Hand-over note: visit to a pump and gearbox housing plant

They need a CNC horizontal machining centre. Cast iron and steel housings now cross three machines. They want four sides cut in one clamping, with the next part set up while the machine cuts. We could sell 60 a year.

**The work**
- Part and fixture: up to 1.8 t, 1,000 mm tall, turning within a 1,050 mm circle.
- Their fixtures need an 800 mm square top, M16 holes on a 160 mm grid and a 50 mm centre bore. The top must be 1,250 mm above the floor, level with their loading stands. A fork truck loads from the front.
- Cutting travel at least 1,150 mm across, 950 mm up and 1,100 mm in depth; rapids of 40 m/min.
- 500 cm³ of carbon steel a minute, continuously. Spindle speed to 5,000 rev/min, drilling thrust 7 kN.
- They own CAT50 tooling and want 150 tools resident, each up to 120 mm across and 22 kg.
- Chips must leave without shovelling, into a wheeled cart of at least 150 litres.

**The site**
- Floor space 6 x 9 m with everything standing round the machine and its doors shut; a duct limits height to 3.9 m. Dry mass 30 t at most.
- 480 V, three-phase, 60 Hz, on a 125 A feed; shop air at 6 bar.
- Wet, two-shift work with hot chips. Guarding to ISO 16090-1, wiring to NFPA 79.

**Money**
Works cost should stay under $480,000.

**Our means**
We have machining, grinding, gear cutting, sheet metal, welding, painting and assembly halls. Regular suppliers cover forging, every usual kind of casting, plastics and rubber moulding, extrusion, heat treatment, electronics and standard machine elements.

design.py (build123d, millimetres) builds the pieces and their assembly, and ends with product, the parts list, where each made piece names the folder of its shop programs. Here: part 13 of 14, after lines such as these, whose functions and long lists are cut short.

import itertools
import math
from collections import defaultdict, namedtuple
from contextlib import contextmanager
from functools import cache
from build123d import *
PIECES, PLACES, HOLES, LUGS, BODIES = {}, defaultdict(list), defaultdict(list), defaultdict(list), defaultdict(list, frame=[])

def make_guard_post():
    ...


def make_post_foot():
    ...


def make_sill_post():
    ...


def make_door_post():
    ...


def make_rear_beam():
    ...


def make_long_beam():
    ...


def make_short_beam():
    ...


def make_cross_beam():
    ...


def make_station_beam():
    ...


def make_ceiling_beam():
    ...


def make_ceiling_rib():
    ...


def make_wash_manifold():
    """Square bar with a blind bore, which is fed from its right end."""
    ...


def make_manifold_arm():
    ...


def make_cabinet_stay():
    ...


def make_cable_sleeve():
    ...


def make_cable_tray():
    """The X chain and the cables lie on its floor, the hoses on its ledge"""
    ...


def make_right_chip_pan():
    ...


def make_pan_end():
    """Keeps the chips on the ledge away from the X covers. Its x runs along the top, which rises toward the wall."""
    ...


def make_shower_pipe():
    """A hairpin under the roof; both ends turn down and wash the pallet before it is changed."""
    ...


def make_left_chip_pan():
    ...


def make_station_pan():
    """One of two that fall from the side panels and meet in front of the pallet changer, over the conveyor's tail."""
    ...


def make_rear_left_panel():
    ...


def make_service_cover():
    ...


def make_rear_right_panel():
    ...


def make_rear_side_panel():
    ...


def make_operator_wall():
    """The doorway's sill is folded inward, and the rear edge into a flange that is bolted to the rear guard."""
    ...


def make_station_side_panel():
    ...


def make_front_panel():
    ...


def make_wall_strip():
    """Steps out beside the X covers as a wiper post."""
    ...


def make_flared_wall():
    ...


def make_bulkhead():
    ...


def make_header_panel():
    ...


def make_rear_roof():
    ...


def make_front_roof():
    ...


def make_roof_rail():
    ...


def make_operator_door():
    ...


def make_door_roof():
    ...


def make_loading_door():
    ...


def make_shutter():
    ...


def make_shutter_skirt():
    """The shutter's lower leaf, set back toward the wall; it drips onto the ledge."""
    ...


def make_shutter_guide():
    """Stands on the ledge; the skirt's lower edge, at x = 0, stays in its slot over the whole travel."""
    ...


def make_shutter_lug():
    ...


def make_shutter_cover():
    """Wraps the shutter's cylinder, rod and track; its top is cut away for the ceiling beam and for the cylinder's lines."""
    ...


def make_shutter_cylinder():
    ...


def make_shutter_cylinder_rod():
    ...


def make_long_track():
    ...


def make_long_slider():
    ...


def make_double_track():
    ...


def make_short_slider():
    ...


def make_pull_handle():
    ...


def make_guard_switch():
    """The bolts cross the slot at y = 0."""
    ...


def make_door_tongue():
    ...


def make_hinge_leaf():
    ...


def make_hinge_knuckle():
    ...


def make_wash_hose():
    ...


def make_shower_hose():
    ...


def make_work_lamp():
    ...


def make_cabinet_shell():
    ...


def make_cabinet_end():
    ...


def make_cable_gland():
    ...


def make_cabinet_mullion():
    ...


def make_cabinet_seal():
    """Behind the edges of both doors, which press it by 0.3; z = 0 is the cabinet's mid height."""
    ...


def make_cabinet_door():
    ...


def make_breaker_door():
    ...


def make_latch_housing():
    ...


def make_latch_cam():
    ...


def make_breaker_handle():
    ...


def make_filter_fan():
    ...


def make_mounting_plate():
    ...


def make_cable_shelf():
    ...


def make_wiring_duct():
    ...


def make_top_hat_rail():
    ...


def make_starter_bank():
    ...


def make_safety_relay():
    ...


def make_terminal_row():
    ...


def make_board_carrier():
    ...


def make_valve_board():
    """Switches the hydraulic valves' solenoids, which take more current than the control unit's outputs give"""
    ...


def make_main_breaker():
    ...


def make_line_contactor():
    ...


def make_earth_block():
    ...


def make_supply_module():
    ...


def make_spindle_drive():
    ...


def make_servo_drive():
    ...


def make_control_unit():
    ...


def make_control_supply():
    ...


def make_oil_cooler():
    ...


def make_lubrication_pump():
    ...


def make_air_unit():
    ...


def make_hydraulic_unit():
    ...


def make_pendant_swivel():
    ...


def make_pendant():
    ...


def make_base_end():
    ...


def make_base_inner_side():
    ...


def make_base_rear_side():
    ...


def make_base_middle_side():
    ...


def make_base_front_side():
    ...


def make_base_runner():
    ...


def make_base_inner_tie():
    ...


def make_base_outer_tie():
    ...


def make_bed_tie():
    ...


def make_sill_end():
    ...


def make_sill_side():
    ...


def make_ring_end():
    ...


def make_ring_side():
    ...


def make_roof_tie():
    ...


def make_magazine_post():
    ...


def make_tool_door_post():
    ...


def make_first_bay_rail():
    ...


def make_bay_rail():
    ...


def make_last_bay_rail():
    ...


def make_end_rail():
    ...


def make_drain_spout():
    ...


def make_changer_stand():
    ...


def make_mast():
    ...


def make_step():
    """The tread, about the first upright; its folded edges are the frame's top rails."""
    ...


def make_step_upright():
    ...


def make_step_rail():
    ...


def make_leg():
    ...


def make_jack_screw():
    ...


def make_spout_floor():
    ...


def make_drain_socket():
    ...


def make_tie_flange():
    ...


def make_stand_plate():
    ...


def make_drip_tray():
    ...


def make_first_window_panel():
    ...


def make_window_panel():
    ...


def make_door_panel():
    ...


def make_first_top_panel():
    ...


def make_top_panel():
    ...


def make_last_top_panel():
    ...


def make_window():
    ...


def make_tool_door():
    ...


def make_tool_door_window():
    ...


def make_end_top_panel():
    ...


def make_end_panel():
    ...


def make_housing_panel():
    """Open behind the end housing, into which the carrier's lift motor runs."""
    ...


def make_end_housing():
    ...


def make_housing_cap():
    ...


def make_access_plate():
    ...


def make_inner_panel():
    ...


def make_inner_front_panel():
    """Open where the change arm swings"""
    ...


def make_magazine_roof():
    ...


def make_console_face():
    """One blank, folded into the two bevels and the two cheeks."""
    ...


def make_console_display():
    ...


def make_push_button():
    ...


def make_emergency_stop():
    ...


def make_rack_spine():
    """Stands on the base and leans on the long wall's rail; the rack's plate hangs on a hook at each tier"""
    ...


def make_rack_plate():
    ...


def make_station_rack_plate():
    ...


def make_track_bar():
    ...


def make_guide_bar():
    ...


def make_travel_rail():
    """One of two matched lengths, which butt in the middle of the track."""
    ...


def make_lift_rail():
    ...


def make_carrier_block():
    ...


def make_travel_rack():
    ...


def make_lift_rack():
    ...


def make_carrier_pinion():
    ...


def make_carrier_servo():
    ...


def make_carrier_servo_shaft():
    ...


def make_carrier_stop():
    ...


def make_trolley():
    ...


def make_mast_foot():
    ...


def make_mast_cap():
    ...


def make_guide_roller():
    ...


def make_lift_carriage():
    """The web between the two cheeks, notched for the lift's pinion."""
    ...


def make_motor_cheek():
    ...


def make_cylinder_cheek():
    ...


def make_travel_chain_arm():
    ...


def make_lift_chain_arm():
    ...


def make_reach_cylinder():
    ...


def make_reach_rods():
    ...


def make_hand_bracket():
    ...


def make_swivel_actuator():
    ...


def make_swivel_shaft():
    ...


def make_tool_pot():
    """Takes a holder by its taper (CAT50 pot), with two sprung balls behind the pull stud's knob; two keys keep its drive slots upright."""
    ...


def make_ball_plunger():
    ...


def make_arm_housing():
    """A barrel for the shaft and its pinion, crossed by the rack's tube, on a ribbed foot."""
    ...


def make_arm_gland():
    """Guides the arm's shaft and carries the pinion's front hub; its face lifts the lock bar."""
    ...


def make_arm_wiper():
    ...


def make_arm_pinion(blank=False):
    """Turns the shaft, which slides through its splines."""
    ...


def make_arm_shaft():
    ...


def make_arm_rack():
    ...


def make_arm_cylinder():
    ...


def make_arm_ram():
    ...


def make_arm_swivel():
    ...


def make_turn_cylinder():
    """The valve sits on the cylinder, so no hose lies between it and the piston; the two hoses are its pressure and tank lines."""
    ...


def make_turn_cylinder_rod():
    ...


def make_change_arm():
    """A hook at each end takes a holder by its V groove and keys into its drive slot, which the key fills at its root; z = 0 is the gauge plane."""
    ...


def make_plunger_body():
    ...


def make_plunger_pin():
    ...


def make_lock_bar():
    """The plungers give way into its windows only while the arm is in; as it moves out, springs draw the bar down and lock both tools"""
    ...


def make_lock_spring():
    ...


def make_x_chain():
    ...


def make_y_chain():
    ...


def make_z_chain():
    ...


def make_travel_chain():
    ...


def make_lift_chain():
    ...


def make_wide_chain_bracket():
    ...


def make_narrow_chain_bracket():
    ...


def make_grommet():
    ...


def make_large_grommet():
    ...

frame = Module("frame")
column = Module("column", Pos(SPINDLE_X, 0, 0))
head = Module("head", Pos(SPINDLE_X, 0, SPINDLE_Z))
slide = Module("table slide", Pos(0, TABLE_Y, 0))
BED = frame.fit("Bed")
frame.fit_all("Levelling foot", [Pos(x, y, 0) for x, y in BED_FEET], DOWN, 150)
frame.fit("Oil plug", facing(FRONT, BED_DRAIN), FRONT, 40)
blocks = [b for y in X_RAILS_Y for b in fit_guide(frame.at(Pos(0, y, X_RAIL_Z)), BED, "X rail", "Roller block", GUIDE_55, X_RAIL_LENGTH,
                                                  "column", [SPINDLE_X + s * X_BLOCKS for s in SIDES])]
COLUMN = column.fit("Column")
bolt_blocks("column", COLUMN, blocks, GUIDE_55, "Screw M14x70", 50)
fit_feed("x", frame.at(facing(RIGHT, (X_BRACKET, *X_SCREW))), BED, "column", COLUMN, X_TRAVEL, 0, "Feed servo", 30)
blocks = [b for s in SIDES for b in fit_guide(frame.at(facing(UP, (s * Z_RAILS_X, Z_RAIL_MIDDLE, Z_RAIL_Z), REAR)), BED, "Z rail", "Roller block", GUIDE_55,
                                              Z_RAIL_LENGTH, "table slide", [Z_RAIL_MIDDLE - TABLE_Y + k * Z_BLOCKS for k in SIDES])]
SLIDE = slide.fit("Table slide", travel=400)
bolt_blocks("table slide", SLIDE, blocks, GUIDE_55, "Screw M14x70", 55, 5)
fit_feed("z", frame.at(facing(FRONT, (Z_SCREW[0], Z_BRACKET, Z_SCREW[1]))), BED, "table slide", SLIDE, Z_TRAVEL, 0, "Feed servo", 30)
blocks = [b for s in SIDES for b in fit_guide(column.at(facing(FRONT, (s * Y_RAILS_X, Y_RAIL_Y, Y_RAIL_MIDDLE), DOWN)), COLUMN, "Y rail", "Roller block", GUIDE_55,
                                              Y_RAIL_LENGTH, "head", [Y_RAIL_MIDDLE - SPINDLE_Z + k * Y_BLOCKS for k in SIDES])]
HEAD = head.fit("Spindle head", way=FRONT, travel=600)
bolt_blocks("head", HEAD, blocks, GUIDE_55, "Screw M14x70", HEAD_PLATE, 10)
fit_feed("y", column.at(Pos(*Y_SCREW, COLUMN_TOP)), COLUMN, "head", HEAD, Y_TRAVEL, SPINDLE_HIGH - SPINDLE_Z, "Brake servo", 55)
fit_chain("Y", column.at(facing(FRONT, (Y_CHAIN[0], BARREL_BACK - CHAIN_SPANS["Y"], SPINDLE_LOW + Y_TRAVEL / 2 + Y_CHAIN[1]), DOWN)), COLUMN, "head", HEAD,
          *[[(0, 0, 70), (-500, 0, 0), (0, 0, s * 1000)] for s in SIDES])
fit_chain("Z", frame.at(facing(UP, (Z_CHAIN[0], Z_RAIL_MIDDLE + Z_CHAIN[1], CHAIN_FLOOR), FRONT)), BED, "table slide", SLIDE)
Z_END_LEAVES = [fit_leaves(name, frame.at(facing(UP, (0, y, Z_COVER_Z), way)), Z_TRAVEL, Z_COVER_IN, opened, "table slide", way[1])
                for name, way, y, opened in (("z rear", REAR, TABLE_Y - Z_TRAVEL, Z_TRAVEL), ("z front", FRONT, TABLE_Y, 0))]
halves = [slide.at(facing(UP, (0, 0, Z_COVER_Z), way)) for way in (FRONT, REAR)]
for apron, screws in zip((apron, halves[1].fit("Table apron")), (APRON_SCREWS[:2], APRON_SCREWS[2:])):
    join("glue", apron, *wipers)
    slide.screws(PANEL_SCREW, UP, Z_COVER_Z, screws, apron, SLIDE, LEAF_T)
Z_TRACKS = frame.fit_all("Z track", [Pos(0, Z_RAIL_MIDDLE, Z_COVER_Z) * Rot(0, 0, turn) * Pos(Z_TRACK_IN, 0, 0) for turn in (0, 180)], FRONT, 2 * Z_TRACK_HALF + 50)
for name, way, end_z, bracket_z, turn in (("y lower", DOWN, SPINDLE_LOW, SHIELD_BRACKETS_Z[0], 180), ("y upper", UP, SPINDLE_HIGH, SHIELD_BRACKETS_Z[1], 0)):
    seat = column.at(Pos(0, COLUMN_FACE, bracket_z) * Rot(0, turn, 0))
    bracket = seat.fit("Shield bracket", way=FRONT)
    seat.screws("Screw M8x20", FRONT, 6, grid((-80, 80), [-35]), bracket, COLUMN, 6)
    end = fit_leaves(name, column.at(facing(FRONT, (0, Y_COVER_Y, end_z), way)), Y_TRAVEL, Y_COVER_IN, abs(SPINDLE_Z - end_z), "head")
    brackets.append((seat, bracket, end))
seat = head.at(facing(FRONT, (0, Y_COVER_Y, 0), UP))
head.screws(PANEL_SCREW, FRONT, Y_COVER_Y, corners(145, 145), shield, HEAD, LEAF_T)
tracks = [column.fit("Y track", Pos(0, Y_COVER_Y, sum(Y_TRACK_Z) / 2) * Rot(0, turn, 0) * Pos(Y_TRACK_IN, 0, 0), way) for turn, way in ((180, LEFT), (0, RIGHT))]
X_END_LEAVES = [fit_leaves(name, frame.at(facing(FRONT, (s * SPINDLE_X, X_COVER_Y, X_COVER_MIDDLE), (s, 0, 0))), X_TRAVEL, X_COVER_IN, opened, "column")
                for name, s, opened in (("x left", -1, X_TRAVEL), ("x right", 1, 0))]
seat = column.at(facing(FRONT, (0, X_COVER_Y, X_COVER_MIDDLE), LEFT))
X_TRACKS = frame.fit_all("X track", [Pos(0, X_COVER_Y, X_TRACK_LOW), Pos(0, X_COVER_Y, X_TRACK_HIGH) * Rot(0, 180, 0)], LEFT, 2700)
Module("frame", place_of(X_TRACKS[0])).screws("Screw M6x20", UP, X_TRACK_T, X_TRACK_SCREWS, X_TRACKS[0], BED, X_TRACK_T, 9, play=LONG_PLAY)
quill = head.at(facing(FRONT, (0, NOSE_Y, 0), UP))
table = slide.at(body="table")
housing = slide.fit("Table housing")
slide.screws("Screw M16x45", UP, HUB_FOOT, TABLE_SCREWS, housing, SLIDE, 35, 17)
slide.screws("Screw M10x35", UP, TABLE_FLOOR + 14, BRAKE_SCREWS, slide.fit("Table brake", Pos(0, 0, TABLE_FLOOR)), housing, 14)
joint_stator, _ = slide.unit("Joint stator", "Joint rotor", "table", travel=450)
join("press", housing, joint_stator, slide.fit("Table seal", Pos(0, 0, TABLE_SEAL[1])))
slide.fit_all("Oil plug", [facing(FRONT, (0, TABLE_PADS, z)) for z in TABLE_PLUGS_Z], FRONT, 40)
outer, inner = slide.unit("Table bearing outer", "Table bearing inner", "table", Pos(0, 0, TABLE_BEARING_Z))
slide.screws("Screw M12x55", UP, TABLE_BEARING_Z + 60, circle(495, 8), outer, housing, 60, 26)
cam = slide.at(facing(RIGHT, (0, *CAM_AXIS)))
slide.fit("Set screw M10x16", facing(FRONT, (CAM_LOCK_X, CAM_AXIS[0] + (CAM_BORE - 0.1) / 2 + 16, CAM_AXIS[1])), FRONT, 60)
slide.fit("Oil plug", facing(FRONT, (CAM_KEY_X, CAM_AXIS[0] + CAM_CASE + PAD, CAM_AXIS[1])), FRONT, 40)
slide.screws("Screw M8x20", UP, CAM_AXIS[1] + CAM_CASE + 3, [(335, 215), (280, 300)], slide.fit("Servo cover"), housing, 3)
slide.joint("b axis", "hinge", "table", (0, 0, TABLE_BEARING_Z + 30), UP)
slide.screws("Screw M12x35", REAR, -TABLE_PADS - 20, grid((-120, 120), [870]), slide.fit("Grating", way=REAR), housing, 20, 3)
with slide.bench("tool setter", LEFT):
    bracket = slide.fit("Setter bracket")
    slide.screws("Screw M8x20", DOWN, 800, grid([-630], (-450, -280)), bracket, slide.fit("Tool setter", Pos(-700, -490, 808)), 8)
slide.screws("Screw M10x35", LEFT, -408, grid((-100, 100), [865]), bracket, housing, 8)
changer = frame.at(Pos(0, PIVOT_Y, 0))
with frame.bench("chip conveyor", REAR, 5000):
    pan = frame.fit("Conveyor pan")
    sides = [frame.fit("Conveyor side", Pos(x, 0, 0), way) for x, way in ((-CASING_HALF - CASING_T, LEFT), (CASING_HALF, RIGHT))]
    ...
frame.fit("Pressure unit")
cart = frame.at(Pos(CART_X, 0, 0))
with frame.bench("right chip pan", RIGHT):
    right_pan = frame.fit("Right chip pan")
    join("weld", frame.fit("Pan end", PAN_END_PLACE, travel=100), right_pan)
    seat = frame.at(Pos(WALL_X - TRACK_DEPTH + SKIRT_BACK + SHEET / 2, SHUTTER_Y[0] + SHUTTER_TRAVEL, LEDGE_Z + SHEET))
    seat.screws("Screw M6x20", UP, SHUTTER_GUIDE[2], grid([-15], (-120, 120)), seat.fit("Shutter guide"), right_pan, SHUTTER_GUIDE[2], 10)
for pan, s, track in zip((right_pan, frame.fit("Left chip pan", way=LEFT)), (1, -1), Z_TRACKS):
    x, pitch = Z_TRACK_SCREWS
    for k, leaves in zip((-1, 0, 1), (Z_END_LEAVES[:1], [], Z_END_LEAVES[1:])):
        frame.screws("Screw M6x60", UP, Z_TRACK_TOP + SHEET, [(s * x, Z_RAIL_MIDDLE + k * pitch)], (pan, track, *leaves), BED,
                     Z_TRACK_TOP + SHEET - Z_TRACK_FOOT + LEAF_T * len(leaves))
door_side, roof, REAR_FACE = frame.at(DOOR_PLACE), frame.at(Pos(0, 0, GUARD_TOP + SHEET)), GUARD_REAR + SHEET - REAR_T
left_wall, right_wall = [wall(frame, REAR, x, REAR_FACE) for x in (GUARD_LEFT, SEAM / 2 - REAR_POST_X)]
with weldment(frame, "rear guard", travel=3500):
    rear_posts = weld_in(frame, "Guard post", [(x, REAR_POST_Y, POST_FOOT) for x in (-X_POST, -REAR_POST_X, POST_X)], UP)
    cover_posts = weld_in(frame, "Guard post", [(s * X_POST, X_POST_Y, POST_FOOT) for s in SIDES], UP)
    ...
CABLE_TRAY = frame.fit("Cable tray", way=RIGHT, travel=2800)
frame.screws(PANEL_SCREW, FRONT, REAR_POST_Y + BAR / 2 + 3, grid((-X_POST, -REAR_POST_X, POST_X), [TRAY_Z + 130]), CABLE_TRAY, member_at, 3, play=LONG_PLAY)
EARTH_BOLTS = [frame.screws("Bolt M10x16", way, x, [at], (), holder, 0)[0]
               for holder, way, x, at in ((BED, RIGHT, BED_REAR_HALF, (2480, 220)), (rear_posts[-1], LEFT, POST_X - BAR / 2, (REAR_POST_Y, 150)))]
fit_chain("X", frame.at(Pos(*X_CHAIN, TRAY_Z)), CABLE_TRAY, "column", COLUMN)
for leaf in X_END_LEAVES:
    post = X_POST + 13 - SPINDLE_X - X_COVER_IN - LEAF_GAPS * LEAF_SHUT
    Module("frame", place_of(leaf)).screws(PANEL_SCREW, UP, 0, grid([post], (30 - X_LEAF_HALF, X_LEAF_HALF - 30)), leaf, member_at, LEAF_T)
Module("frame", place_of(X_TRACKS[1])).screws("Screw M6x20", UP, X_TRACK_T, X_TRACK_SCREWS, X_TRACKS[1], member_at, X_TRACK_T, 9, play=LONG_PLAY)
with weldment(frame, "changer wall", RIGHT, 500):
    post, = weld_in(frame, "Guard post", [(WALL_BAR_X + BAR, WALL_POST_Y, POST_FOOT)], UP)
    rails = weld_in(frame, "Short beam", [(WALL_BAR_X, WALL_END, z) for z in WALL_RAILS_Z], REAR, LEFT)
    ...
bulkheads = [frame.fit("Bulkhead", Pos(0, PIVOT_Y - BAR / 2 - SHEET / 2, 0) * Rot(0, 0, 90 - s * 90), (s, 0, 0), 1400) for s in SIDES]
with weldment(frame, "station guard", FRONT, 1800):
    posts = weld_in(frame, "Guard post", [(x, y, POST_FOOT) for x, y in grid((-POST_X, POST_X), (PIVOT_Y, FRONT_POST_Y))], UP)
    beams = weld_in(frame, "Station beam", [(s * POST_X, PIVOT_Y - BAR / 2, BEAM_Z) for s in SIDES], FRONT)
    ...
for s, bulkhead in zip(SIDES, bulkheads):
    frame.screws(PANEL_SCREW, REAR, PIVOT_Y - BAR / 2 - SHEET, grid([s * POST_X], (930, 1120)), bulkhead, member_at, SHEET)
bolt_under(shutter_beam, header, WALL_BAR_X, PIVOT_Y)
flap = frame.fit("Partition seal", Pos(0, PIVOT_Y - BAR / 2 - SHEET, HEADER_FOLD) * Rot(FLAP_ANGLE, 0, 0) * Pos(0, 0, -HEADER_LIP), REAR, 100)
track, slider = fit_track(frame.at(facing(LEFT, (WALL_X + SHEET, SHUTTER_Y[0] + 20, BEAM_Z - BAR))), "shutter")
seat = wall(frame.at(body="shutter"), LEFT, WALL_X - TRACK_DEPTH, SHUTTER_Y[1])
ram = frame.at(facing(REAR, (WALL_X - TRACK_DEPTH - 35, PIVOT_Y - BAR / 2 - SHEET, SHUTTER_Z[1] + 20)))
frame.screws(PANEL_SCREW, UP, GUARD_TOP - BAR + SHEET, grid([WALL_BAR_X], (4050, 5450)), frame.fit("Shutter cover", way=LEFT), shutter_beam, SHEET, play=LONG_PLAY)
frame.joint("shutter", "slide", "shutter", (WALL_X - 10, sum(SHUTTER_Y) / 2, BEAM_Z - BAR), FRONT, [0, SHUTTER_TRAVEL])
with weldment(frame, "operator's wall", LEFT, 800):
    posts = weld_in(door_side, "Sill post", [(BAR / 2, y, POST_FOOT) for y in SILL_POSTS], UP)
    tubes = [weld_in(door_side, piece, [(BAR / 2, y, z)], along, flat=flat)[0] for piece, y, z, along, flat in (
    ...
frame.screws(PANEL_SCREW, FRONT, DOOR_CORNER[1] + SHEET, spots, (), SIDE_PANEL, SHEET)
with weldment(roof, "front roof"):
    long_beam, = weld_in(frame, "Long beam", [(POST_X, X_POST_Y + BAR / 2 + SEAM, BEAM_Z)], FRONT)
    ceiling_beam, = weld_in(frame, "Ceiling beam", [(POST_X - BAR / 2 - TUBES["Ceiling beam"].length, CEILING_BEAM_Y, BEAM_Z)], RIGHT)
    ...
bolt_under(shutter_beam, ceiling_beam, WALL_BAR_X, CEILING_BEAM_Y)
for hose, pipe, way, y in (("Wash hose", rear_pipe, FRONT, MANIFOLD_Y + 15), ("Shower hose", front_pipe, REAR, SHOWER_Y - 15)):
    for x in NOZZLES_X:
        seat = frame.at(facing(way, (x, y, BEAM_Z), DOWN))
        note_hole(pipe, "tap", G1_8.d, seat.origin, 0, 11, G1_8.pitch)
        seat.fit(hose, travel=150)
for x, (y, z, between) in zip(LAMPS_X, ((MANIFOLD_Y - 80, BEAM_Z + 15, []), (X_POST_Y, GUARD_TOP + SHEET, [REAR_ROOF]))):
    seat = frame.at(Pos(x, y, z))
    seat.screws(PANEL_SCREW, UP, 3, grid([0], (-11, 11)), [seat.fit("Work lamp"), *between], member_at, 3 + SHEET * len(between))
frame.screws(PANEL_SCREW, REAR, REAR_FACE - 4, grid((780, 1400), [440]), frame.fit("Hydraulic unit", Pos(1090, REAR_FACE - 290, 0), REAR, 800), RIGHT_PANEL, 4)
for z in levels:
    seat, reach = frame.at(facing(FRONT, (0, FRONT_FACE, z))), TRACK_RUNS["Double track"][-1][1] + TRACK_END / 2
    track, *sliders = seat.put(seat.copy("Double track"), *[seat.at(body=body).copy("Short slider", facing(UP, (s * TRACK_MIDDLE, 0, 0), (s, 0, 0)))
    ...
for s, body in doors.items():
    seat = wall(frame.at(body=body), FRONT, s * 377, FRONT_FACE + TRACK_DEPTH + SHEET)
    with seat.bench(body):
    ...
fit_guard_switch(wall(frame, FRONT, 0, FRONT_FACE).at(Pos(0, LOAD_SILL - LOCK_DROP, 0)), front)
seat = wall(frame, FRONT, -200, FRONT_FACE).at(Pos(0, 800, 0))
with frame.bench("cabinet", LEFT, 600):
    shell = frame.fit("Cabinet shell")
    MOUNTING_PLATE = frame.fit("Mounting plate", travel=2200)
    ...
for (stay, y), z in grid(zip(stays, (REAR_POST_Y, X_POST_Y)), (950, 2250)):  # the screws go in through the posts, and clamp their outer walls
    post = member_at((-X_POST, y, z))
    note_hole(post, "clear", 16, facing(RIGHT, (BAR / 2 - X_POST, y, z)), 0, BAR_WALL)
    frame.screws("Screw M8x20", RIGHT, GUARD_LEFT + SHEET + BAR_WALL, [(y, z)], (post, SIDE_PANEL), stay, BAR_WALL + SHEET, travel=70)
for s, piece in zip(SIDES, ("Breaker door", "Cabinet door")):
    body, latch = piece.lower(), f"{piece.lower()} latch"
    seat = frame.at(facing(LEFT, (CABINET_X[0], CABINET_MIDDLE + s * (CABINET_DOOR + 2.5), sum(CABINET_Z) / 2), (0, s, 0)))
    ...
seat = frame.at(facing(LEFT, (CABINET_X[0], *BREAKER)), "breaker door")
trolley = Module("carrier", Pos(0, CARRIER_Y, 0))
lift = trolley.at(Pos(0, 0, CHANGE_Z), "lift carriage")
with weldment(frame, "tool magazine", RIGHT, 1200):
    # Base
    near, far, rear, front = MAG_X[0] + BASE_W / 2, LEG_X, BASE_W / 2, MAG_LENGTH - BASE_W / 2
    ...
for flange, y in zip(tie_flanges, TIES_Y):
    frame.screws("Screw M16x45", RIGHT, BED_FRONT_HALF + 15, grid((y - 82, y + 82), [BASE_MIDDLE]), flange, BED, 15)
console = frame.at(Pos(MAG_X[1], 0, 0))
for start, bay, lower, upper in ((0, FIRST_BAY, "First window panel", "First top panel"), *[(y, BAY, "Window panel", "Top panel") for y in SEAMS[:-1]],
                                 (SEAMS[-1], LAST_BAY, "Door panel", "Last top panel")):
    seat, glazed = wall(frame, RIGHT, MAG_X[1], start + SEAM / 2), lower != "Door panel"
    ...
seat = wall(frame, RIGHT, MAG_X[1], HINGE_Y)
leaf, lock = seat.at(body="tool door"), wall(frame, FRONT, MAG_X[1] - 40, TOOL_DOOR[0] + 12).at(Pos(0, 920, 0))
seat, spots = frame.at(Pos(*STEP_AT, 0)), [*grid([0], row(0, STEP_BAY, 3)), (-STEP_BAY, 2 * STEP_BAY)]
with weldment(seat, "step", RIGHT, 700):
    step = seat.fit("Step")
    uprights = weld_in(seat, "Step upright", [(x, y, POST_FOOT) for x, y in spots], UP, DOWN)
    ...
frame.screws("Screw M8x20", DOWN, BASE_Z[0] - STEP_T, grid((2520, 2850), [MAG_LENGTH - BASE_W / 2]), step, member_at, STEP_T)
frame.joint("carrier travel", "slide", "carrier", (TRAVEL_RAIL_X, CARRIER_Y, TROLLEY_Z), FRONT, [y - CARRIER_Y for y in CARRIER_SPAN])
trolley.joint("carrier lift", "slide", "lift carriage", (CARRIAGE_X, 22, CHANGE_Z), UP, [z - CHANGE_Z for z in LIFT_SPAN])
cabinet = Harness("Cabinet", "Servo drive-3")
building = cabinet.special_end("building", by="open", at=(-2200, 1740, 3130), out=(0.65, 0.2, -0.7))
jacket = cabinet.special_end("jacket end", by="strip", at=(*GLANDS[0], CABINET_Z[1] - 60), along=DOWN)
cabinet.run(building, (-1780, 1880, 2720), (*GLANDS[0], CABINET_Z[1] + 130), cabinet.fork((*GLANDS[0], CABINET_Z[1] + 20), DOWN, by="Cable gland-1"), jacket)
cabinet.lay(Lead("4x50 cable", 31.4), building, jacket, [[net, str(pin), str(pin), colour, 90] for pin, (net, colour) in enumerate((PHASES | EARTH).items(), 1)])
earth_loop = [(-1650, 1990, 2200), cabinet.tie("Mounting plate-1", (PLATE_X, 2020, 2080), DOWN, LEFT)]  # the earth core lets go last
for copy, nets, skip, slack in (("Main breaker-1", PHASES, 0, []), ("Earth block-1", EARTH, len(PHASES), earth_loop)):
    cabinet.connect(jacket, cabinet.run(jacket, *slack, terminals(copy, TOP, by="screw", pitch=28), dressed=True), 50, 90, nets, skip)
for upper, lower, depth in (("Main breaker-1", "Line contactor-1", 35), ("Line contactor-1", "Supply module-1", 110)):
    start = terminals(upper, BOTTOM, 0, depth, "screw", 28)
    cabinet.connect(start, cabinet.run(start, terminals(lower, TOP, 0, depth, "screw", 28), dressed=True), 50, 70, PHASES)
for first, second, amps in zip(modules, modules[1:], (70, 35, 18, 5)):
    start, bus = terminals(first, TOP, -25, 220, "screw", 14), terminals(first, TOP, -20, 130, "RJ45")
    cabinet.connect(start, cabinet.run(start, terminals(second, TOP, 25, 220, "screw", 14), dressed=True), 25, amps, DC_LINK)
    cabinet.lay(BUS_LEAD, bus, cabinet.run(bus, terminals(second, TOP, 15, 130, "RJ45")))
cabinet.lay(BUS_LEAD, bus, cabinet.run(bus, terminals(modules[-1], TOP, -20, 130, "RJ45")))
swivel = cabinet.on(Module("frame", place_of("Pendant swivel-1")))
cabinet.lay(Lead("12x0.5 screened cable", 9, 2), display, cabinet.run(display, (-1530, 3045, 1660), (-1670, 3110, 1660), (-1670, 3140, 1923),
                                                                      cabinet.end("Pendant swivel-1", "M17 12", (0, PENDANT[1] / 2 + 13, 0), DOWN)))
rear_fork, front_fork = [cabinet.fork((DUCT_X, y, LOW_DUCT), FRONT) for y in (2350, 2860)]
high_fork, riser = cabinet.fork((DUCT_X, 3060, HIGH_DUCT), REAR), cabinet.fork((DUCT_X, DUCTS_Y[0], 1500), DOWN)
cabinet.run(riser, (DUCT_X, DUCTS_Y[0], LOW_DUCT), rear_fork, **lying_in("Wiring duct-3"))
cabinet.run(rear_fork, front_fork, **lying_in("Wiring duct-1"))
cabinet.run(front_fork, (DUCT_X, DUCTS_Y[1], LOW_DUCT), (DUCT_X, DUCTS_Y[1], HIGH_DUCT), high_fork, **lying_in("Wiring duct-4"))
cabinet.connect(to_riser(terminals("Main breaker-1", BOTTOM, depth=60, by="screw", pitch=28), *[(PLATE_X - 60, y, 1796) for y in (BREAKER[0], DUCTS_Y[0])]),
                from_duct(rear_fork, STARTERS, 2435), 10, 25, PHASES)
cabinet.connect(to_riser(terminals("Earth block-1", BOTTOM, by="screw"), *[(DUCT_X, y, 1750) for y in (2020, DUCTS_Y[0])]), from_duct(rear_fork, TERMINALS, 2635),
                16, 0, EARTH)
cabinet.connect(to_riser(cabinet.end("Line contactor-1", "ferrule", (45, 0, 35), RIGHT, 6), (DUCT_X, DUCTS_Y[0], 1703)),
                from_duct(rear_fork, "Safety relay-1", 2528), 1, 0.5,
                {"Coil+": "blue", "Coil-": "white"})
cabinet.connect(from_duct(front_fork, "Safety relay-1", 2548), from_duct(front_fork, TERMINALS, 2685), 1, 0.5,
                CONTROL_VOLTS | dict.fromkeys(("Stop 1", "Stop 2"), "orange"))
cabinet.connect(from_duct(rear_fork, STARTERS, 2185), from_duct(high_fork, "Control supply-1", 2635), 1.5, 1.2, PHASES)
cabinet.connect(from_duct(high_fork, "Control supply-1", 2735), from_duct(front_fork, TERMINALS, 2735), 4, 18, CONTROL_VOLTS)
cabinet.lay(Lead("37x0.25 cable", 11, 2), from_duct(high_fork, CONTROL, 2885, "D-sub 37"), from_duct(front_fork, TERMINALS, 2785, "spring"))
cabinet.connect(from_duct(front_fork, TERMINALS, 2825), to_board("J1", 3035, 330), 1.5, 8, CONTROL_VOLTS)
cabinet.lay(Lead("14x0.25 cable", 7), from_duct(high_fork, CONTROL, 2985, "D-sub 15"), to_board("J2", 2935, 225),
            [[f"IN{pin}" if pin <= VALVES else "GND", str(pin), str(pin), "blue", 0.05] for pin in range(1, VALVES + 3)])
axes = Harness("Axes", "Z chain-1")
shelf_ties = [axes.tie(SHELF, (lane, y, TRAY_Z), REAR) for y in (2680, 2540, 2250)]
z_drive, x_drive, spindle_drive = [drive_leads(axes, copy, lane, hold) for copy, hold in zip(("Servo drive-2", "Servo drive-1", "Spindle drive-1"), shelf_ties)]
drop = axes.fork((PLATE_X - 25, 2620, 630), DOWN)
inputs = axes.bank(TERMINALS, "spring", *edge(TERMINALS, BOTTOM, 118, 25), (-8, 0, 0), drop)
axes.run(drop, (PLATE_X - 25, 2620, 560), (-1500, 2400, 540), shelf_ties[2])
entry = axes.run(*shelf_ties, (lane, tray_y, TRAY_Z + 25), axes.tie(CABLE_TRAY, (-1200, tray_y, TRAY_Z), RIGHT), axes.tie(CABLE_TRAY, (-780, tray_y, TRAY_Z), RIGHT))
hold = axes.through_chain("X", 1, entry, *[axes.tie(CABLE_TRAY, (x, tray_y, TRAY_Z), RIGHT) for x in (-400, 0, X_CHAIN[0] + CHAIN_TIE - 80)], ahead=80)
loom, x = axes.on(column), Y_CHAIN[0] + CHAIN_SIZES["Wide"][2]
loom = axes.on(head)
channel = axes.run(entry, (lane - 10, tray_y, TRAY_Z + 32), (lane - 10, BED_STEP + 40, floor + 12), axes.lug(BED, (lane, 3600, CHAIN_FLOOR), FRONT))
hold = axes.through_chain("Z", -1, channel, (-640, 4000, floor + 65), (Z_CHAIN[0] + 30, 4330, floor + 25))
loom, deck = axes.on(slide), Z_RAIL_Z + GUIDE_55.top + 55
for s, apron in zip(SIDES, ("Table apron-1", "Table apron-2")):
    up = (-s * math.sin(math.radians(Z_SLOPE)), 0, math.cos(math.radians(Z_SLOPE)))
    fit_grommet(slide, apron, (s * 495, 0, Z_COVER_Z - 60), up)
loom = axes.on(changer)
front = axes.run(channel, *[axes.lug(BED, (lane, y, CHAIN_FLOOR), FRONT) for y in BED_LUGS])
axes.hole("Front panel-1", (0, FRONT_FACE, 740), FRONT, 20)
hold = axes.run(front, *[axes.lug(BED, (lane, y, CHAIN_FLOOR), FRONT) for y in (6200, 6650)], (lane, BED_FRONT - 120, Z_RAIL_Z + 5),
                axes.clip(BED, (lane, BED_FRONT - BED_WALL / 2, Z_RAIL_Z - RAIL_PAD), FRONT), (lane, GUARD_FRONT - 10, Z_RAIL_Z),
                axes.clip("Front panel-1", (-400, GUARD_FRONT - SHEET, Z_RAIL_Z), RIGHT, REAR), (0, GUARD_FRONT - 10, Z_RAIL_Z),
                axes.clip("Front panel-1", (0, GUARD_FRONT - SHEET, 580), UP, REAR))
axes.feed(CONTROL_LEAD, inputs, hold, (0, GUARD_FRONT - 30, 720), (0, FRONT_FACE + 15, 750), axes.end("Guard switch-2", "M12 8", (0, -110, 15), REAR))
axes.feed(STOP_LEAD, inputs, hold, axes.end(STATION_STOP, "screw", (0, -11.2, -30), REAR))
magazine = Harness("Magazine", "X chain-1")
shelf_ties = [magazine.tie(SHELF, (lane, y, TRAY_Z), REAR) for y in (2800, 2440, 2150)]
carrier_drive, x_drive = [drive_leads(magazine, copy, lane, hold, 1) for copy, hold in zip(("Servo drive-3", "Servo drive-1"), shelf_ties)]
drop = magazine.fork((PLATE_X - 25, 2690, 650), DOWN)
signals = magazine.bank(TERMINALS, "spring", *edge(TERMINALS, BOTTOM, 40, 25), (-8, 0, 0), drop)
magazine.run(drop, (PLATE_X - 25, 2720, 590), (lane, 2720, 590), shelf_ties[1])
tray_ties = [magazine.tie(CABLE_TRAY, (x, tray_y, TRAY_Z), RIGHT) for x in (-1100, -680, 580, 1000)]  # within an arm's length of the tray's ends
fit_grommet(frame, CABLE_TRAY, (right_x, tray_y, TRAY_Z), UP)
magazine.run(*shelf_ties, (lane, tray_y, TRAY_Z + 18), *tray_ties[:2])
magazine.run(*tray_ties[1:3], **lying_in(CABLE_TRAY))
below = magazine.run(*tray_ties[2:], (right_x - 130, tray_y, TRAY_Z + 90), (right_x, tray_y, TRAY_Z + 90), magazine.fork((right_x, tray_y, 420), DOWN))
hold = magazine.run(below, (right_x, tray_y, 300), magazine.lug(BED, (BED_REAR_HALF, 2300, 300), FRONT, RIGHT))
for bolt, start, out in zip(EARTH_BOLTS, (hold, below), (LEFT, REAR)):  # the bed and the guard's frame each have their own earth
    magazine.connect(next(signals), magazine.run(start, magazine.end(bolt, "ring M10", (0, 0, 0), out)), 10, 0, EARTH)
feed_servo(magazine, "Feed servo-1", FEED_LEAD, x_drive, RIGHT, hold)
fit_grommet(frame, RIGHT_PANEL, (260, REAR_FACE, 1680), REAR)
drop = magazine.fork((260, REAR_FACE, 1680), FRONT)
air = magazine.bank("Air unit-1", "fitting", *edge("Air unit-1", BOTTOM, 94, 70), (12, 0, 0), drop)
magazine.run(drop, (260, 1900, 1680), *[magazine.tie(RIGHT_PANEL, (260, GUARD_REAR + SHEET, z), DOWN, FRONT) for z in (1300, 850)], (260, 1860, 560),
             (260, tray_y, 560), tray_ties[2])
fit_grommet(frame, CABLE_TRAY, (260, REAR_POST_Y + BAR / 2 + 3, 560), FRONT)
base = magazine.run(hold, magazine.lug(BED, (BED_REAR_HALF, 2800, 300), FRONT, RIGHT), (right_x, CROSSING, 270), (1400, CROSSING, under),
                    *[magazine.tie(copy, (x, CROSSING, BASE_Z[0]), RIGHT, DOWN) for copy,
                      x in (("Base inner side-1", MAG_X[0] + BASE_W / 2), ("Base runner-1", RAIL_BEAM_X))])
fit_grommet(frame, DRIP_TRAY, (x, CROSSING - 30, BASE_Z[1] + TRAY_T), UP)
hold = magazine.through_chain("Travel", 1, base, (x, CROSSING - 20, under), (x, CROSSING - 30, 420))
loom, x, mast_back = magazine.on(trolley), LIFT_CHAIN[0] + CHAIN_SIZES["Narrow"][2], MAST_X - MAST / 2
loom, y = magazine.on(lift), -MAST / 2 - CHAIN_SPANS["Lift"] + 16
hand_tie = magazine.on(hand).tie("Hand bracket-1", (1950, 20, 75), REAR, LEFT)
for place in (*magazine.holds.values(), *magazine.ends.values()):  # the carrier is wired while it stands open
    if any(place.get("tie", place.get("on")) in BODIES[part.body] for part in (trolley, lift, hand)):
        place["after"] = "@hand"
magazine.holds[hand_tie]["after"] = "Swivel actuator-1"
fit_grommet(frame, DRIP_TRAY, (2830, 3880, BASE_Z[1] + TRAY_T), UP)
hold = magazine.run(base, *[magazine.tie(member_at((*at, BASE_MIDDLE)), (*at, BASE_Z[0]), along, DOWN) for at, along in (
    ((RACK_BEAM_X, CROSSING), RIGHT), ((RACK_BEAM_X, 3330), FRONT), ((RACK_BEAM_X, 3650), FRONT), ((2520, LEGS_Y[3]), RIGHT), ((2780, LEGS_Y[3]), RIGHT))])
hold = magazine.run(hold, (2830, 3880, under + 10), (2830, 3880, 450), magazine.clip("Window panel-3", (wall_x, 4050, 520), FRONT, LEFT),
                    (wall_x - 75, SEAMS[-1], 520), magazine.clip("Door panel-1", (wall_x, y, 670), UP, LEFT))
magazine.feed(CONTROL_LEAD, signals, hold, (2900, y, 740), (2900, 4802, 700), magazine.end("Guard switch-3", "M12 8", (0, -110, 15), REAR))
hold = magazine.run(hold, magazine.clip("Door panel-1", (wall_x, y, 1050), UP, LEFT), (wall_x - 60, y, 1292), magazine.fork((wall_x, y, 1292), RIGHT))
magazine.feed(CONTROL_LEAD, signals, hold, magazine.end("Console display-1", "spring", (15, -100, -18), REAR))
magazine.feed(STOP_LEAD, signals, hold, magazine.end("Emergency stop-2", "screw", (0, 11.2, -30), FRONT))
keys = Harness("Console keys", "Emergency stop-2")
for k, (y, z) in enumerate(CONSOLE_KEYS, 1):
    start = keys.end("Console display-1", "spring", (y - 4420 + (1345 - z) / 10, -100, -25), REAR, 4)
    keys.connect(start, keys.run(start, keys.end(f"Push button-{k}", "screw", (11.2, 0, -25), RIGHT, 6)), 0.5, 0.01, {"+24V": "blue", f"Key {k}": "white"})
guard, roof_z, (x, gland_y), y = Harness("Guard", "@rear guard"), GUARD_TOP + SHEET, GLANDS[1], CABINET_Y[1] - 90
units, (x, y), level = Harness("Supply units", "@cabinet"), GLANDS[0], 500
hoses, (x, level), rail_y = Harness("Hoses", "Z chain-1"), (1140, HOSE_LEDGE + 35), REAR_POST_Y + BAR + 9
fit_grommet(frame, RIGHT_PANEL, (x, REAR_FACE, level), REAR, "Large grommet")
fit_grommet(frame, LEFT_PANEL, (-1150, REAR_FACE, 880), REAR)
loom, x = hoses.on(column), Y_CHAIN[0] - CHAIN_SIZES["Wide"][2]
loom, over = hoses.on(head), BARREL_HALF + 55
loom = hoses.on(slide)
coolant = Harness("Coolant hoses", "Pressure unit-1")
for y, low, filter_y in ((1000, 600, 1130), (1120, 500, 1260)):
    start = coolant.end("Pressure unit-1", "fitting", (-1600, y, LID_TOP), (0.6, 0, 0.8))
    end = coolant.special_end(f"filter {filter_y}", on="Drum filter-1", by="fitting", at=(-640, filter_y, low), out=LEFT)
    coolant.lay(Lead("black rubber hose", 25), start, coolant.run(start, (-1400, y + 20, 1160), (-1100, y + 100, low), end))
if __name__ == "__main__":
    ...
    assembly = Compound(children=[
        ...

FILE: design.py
        *[place * make_guard_post() for place in PLACES["Guard post"]],  # Guard post
        *[place * make_post_foot() for place in PLACES["Post foot"]],  # Post foot
        *[place * make_sill_post() for place in PLACES["Sill post"]],  # Sill post
        *[place * make_door_post() for place in PLACES["Door post"]],  # Door post
        *[place * make_rear_beam() for place in PLACES["Rear beam"]],  # Rear beam
        *[place * make_long_beam() for place in PLACES["Long beam"]],  # Long beam
        *[place * make_short_beam() for place in PLACES["Short beam"]],  # Short beam
        *[place * make_cross_beam() for place in PLACES["Cross beam"]],  # Cross beam
        *[place * make_station_beam() for place in PLACES["Station beam"]],  # Station beam
        *[place * make_ceiling_beam() for place in PLACES["Ceiling beam"]],  # Ceiling beam
        *[place * make_ceiling_rib() for place in PLACES["Ceiling rib"]],  # Ceiling rib
        *[place * make_wash_manifold() for place in PLACES["Wash manifold"]],  # Wash manifold
        *[place * make_manifold_arm() for place in PLACES["Manifold arm"]],  # Manifold arm
        *[place * make_cabinet_stay() for place in PLACES["Cabinet stay"]],  # Cabinet stay
        *[place * make_cable_sleeve() for place in PLACES["Cable sleeve"]],  # Cable sleeve
        *[place * make_cable_tray() for place in PLACES["Cable tray"]],  # Cable tray
        *[place * make_right_chip_pan() for place in PLACES["Right chip pan"]],  # Right chip pan
        *[place * make_pan_end() for place in PLACES["Pan end"]],  # Pan end
        *[place * make_shower_pipe() for place in PLACES["Shower pipe"]],  # Shower pipe
        *[place * make_left_chip_pan() for place in PLACES["Left chip pan"]],  # Left chip pan
        *[place * make_station_pan() for place in PLACES["Station pan"]],  # Station pan
        *[place * make_rear_left_panel() for place in PLACES["Rear left panel"]],  # Rear left panel

        *[place * make_service_cover() for place in PLACES["Service cover"]],  # Service cover
        *[place * make_rear_right_panel() for place in PLACES["Rear right panel"]],  # Rear right panel
        *[place * make_rear_side_panel() for place in PLACES["Rear side panel"]],  # Rear side panel
        *[place * make_operator_wall() for place in PLACES["Operator wall"]],  # Operator wall
        *[place * make_station_side_panel() for place in PLACES["Station side panel"]],  # Station side panel
        *[place * make_front_panel() for place in PLACES["Front panel"]],  # Front panel
        *[place * make_wall_strip() for place in PLACES["Wall strip"]],  # Wall strip
        *[place * make_flared_wall() for place in PLACES["Flared wall"]],  # Flared wall
        *[place * make_bulkhead() for place in PLACES["Bulkhead"]],  # Bulkhead
        *[place * make_header_panel() for place in PLACES["Header panel"]],  # Header panel
        *[place * make_rear_roof() for place in PLACES["Rear roof"]],  # Rear roof
        *[place * make_front_roof() for place in PLACES["Front roof"]],  # Front roof
        *[place * make_roof_rail() for place in PLACES["Roof rail"]],  # Roof rail
        *[place * make_operator_door() for place in PLACES["Operator door"]],  # Operator door
        *[place * make_door_roof() for place in PLACES["Door roof"]],  # Door roof
        *[place * make_loading_door() for place in PLACES["Loading door"]],  # Loading door
        *[place * make_shutter() for place in PLACES["Shutter"]],  # Shutter
        *[place * make_shutter_skirt() for place in PLACES["Shutter skirt"]],  # Shutter skirt
        *[place * make_shutter_lug() for place in PLACES["Shutter lug"]],  # Shutter lug
        *[place * make_shutter_guide() for place in PLACES["Shutter guide"]],  # Shutter guide
        *[place * make_shutter_cover() for place in PLACES["Shutter cover"]],  # Shutter cover
        *[place * make_shutter_cylinder() for place in PLACES["Shutter cylinder"]],  # Shutter cylinder
        *[place * make_shutter_cylinder_rod() for place in PLACES["Shutter cylinder rod"]],  # Shutter cylinder rod
        *[place * make_long_track() for place in PLACES["Long track"]],  # Long track
        *[place * make_long_slider() for place in PLACES["Long slider"]],  # Long slider
        *[place * make_double_track() for place in PLACES["Double track"]],  # Double track
        *[place * make_short_slider() for place in PLACES["Short slider"]],  # Short slider
        *[place * make_pull_handle() for place in PLACES["Pull handle"]],  # Pull handle
        *[place * make_guard_switch() for place in PLACES["Guard switch"]],  # Guard switch
        *[place * make_door_tongue() for place in PLACES["Door tongue"]],  # Door tongue
        *[place * make_hinge_leaf() for place in PLACES["Hinge leaf"]],  # Hinge leaf
        *[place * make_hinge_knuckle() for place in PLACES["Hinge knuckle"]],  # Hinge knuckle
        *[place * make_wash_hose() for place in PLACES["Wash hose"]],  # Wash hose
        *[place * make_shower_hose() for place in PLACES["Shower hose"]],  # Shower hose
        *[place * make_work_lamp() for place in PLACES["Work lamp"]],  # Work lamp
        *[place * make_cabinet_shell() for place in PLACES["Cabinet shell"]],  # Cabinet shell
        *[place * make_cabinet_end() for place in PLACES["Cabinet end"]],  # Cabinet end
        *[place * make_cable_gland() for place in PLACES["Cable gland"]],  # Cable gland
        *[place * make_cabinet_mullion() for place in PLACES["Cabinet mullion"]],  # Cabinet mullion
        *[place * make_cabinet_seal() for place in PLACES["Cabinet seal"]],  # Cabinet seal
        *[place * make_cabinet_door() for place in PLACES["Cabinet door"]],  # Cabinet door
        *[place * make_breaker_door() for place in PLACES["Breaker door"]],  # Breaker door
        *[place * make_latch_housing() for place in PLACES["Latch housing"]],  # Latch housing
        *[place * make_latch_cam() for place in PLACES["Latch cam"]],  # Latch cam
        *[place * make_breaker_handle() for place in PLACES["Breaker handle"]],  # Breaker handle
        *[place * make_filter_fan() for place in PLACES["Filter fan"]],  # Filter fan
        *[place * make_mounting_plate() for place in PLACES["Mounting plate"]],  # Mounting plate
        *[place * make_cable_shelf() for place in PLACES["Cable shelf"]],  # Cable shelf
        *[place * make_wiring_duct() for place in PLACES["Wiring duct"]],  # Wiring duct
        *[place * make_top_hat_rail() for place in PLACES["Top hat rail"]],  # Top hat rail
        *[place * make_starter_bank() for place in PLACES["Starter bank"]],  # Starter bank
        *[place * make_safety_relay() for place in PLACES["Safety relay"]],  # Safety relay
        *[place * make_terminal_row() for place in PLACES["Terminal row"]],  # Terminal row
        *[place * make_board_carrier() for place in PLACES["Board carrier"]],  # Board carrier
        *[place * make_valve_board() for place in PLACES["Valve board"]],  # Valve board
        *[place * make_main_breaker() for place in PLACES["Main breaker"]],  # Main breaker
        *[place * make_line_contactor() for place in PLACES["Line contactor"]],  # Line contactor
        *[place * make_earth_block() for place in PLACES["Earth block"]],  # Earth block
        *[place * make_supply_module() for place in PLACES["Supply module"]],  # Supply module
        *[place * make_spindle_drive() for place in PLACES["Spindle drive"]],  # Spindle drive
        *[place * make_servo_drive() for place in PLACES["Servo drive"]],  # Servo drive
        *[place * make_control_unit() for place in PLACES["Control unit"]],  # Control unit
        *[place * make_control_supply() for place in PLACES["Control supply"]],  # Control supply
        *[place * make_oil_cooler() for place in PLACES["Oil cooler"]],  # Oil cooler
        *[place * make_lubrication_pump() for place in PLACES["Lubrication pump"]],  # Lubrication pump
        *[place * make_air_unit() for place in PLACES["Air unit"]],  # Air unit
        *[place * make_hydraulic_unit() for place in PLACES["Hydraulic unit"]],  # Hydraulic unit
        *[place * make_pendant_swivel() for place in PLACES["Pendant swivel"]],  # Pendant swivel
        *[place * make_pendant() for place in PLACES["Pendant"]],  # Pendant
        *[place * make_base_end() for place in PLACES["Base end"]],  # Base end
        *[place * make_base_inner_side() for place in PLACES["Base inner side"]],  # Base inner side
        *[place * make_base_rear_side() for place in PLACES["Base rear side"]],  # Base rear side
        *[place * make_base_middle_side() for place in PLACES["Base middle side"]],  # Base middle side
        *[place * make_base_front_side() for place in PLACES["Base front side"]],  # Base front side
        *[place * make_base_runner() for place in PLACES["Base runner"]],  # Base runner
        *[place * make_base_inner_tie() for place in PLACES["Base inner tie"]],  # Base inner tie
        *[place * make_base_outer_tie() for place in PLACES["Base outer tie"]],  # Base outer tie
        *[place * make_bed_tie() for place in PLACES["Bed tie"]],  # Bed tie
        *[place * make_sill_end() for place in PLACES["Sill end"]],  # Sill end
        *[place * make_sill_side() for place in PLACES["Sill side"]],  # Sill side
        *[place * make_ring_end() for place in PLACES["Ring end"]],  # Ring end
        *[place * make_ring_side() for place in PLACES["Ring side"]],  # Ring side
        *[place * make_roof_tie() for place in PLACES["Roof tie"]],  # Roof tie
        *[place * make_magazine_post() for place in PLACES["Magazine post"]],  # Magazine post
        *[place * make_tool_door_post() for place in PLACES["Tool door post"]],  # Tool door post
        *[place * make_first_bay_rail() for place in PLACES["First bay rail"]],  # First bay rail
        *[place * make_bay_rail() for place in PLACES["Bay rail"]],  # Bay rail
        *[place * make_last_bay_rail() for place in PLACES["Last bay rail"]],  # Last bay rail
        *[place * make_end_rail() for place in PLACES["End rail"]],  # End rail
        *[place * make_drain_spout() for place in PLACES["Drain spout"]],  # Drain spout
        *[place * make_changer_stand() for place in PLACES["Changer stand"]],  # Changer stand
        *[place * make_mast() for place in PLACES["Mast"]],  # Mast
        *[place * make_step() for place in PLACES["Step"]],  # Step
        *[place * make_step_upright() for place in PLACES["Step upright"]],  # Step upright
        *[place * make_step_rail() for place in PLACES["Step rail"]],  # Step rail
        *[place * make_leg() for place in PLACES["Leg"]],  # Leg
        *[place * make_jack_screw() for place in PLACES["Jack screw"]],  # Jack screw
        *[place * make_spout_floor() for place in PLACES["Spout floor"]],  # Spout floor
        *[place * make_drain_socket() for place in PLACES["Drain socket"]],  # Drain socket
        *[place * make_tie_flange() for place in PLACES["Tie flange"]],  # Tie flange
        *[place * make_stand_plate() for place in PLACES["Stand plate"]],  # Stand plate
        *[place * make_drip_tray() for place in PLACES["Drip tray"]],  # Drip tray
        *[place * make_first_window_panel() for place in PLACES["First window panel"]],  # First window panel
        *[place * make_window_panel() for place in PLACES["Window panel"]],  # Window panel
        *[place * make_door_panel() for place in PLACES["Door panel"]],  # Door panel
        *[place * make_first_top_panel() for place in PLACES["First top panel"]],  # First top panel
        *[place * make_top_panel() for place in PLACES["Top panel"]],  # Top panel
        *[place * make_last_top_panel() for place in PLACES["Last top panel"]],  # Last top panel
        *[place * make_window() for place in PLACES["Window"]],  # Window
        *[place * make_tool_door() for place in PLACES["Tool door"]],  # Tool door
        *[place * make_tool_door_window() for place in PLACES["Tool door window"]],  # Tool door window
        *[place * make_end_top_panel() for place in PLACES["End top panel"]],  # End top panel
        *[place * make_end_panel() for place in PLACES["End panel"]],  # End panel
        *[place * make_housing_panel() for place in PLACES["Housing panel"]],  # Housing panel
        *[place * make_end_housing() for place in PLACES["End housing"]],  # End housing
        *[place * make_housing_cap() for place in PLACES["Housing cap"]],  # Housing cap
        *[place * make_access_plate() for place in PLACES["Access plate"]],  # Access plate
        *[place * make_inner_panel() for place in PLACES["Inner panel"]],  # Inner panel
        *[place * make_inner_front_panel() for place in PLACES["Inner front panel"]],  # Inner front panel
        *[place * make_magazine_roof() for place in PLACES["Magazine roof"]],  # Magazine roof
        *[place * make_console_face() for place in PLACES["Console face"]],  # Console face
        *[place * make_console_display() for place in PLACES["Console display"]],  # Console display
        *[place * make_push_button() for place in PLACES["Push button"]],  # Push button
        *[place * make_emergency_stop() for place in PLACES["Emergency stop"]],  # Emergency stop
        *[place * make_rack_spine() for place in PLACES["Rack spine"]],  # Rack spine
        *[place * make_rack_plate() for place in PLACES["Rack plate"]],  # Rack plate
        *[place * make_station_rack_plate() for place in PLACES["Station rack plate"]],  # Station rack plate
        *[place * make_track_bar() for place in PLACES["Track bar"]],  # Track bar
        *[place * make_guide_bar() for place in PLACES["Guide bar"]],  # Guide bar
        *[place * make_travel_rail() for place in PLACES["Travel rail"]],  # Travel rail
        *[place * make_lift_rail() for place in PLACES["Lift rail"]],  # Lift rail
        *[place * make_carrier_block() for place in PLACES["Carrier block"]],  # Carrier block
        *[place * make_travel_rack() for place in PLACES["Travel rack"]],  # Travel rack
        *[place * make_lift_rack() for place in PLACES["Lift rack"]],  # Lift rack
        *[place * make_carrier_pinion() for place in PLACES["Carrier pinion"]],  # Carrier pinion
        *[place * make_carrier_servo() for place in PLACES["Carrier servo"]],  # Carrier servo

        *[place * make_carrier_servo_shaft() for place in PLACES["Carrier servo shaft"]],  # Carrier servo shaft
        *[place * make_carrier_stop() for place in PLACES["Carrier stop"]],  # Carrier stop
        *[place * make_trolley() for place in PLACES["Trolley"]],  # Trolley
        *[place * make_mast_foot() for place in PLACES["Mast foot"]],  # Mast foot
        *[place * make_mast_cap() for place in PLACES["Mast cap"]],  # Mast cap
        *[place * make_guide_roller() for place in PLACES["Guide roller"]],  # Guide roller
        *[place * make_lift_carriage() for place in PLACES["Lift carriage"]],  # Lift carriage
        *[place * make_motor_cheek() for place in PLACES["Motor cheek"]],  # Motor cheek
        *[place * make_cylinder_cheek() for place in PLACES["Cylinder cheek"]],  # Cylinder cheek
        *[place * make_travel_chain_arm() for place in PLACES["Travel chain arm"]],  # Travel chain arm
        *[place * make_lift_chain_arm() for place in PLACES["Lift chain arm"]],  # Lift chain arm
        *[place * make_reach_cylinder() for place in PLACES["Reach cylinder"]],  # Reach cylinder
        *[place * make_reach_rods() for place in PLACES["Reach rods"]],  # Reach rods
        *[place * make_hand_bracket() for place in PLACES["Hand bracket"]],  # Hand bracket
        *[place * make_swivel_actuator() for place in PLACES["Swivel actuator"]],  # Swivel actuator
        *[place * make_swivel_shaft() for place in PLACES["Swivel shaft"]],  # Swivel shaft
        *[place * make_tool_pot() for place in PLACES["Tool pot"]],  # Tool pot
        *[place * make_ball_plunger() for place in PLACES["Ball plunger"]],  # Ball plunger
        *[place * make_arm_housing() for place in PLACES["Arm housing"]],  # Arm housing
        *[place * make_arm_gland() for place in PLACES["Arm gland"]],  # Arm gland
        *[place * make_arm_wiper() for place in PLACES["Arm wiper"]],  # Arm wiper
        *[place * make_arm_pinion() for place in PLACES["Arm pinion"]],  # Arm pinion
        *[place * make_arm_shaft() for place in PLACES["Arm shaft"]],  # Arm shaft
        *[place * make_arm_rack() for place in PLACES["Arm rack"]],  # Arm rack
        *[place * make_arm_cylinder() for place in PLACES["Arm cylinder"]],  # Arm cylinder
        *[place * make_arm_ram() for place in PLACES["Arm ram"]],  # Arm ram
        *[place * make_arm_swivel() for place in PLACES["Arm swivel"]],  # Arm swivel
        *[place * make_turn_cylinder() for place in PLACES["Turn cylinder"]],  # Turn cylinder
        *[place * make_turn_cylinder_rod() for place in PLACES["Turn cylinder rod"]],  # Turn cylinder rod
        *[place * make_change_arm() for place in PLACES["Change arm"]],  # Change arm
        *[place * make_plunger_body() for place in PLACES["Plunger body"]],  # Plunger body
        *[place * make_plunger_pin() for place in PLACES["Plunger pin"]],  # Plunger pin
        *[place * make_lock_bar() for place in PLACES["Lock bar"]],  # Lock bar
        *[place * make_lock_spring() for place in PLACES["Lock spring"]],  # Lock spring
        *[place * make_x_chain() for place in PLACES["X chain"]],  # X chain
        *[place * make_y_chain() for place in PLACES["Y chain"]],  # Y chain
        *[place * make_z_chain() for place in PLACES["Z chain"]],  # Z chain
        *[place * make_travel_chain() for place in PLACES["Travel chain"]],  # Travel chain
        *[place * make_lift_chain() for place in PLACES["Lift chain"]],  # Lift chain
        *[place * make_wide_chain_bracket() for place in PLACES["Wide chain bracket"]],  # Wide chain bracket
        *[place * make_narrow_chain_bracket() for place in PLACES["Narrow chain bracket"]],  # Narrow chain bracket
        *[place * make_grommet() for place in PLACES["Grommet"]],  # Grommet
        *[place * make_large_grommet() for place in PLACES["Large grommet"]],  # Large grommet
    ])

    product = {
        "name": "Horizontal machining centre with matrix tool magazine",
        "yearly": 60,
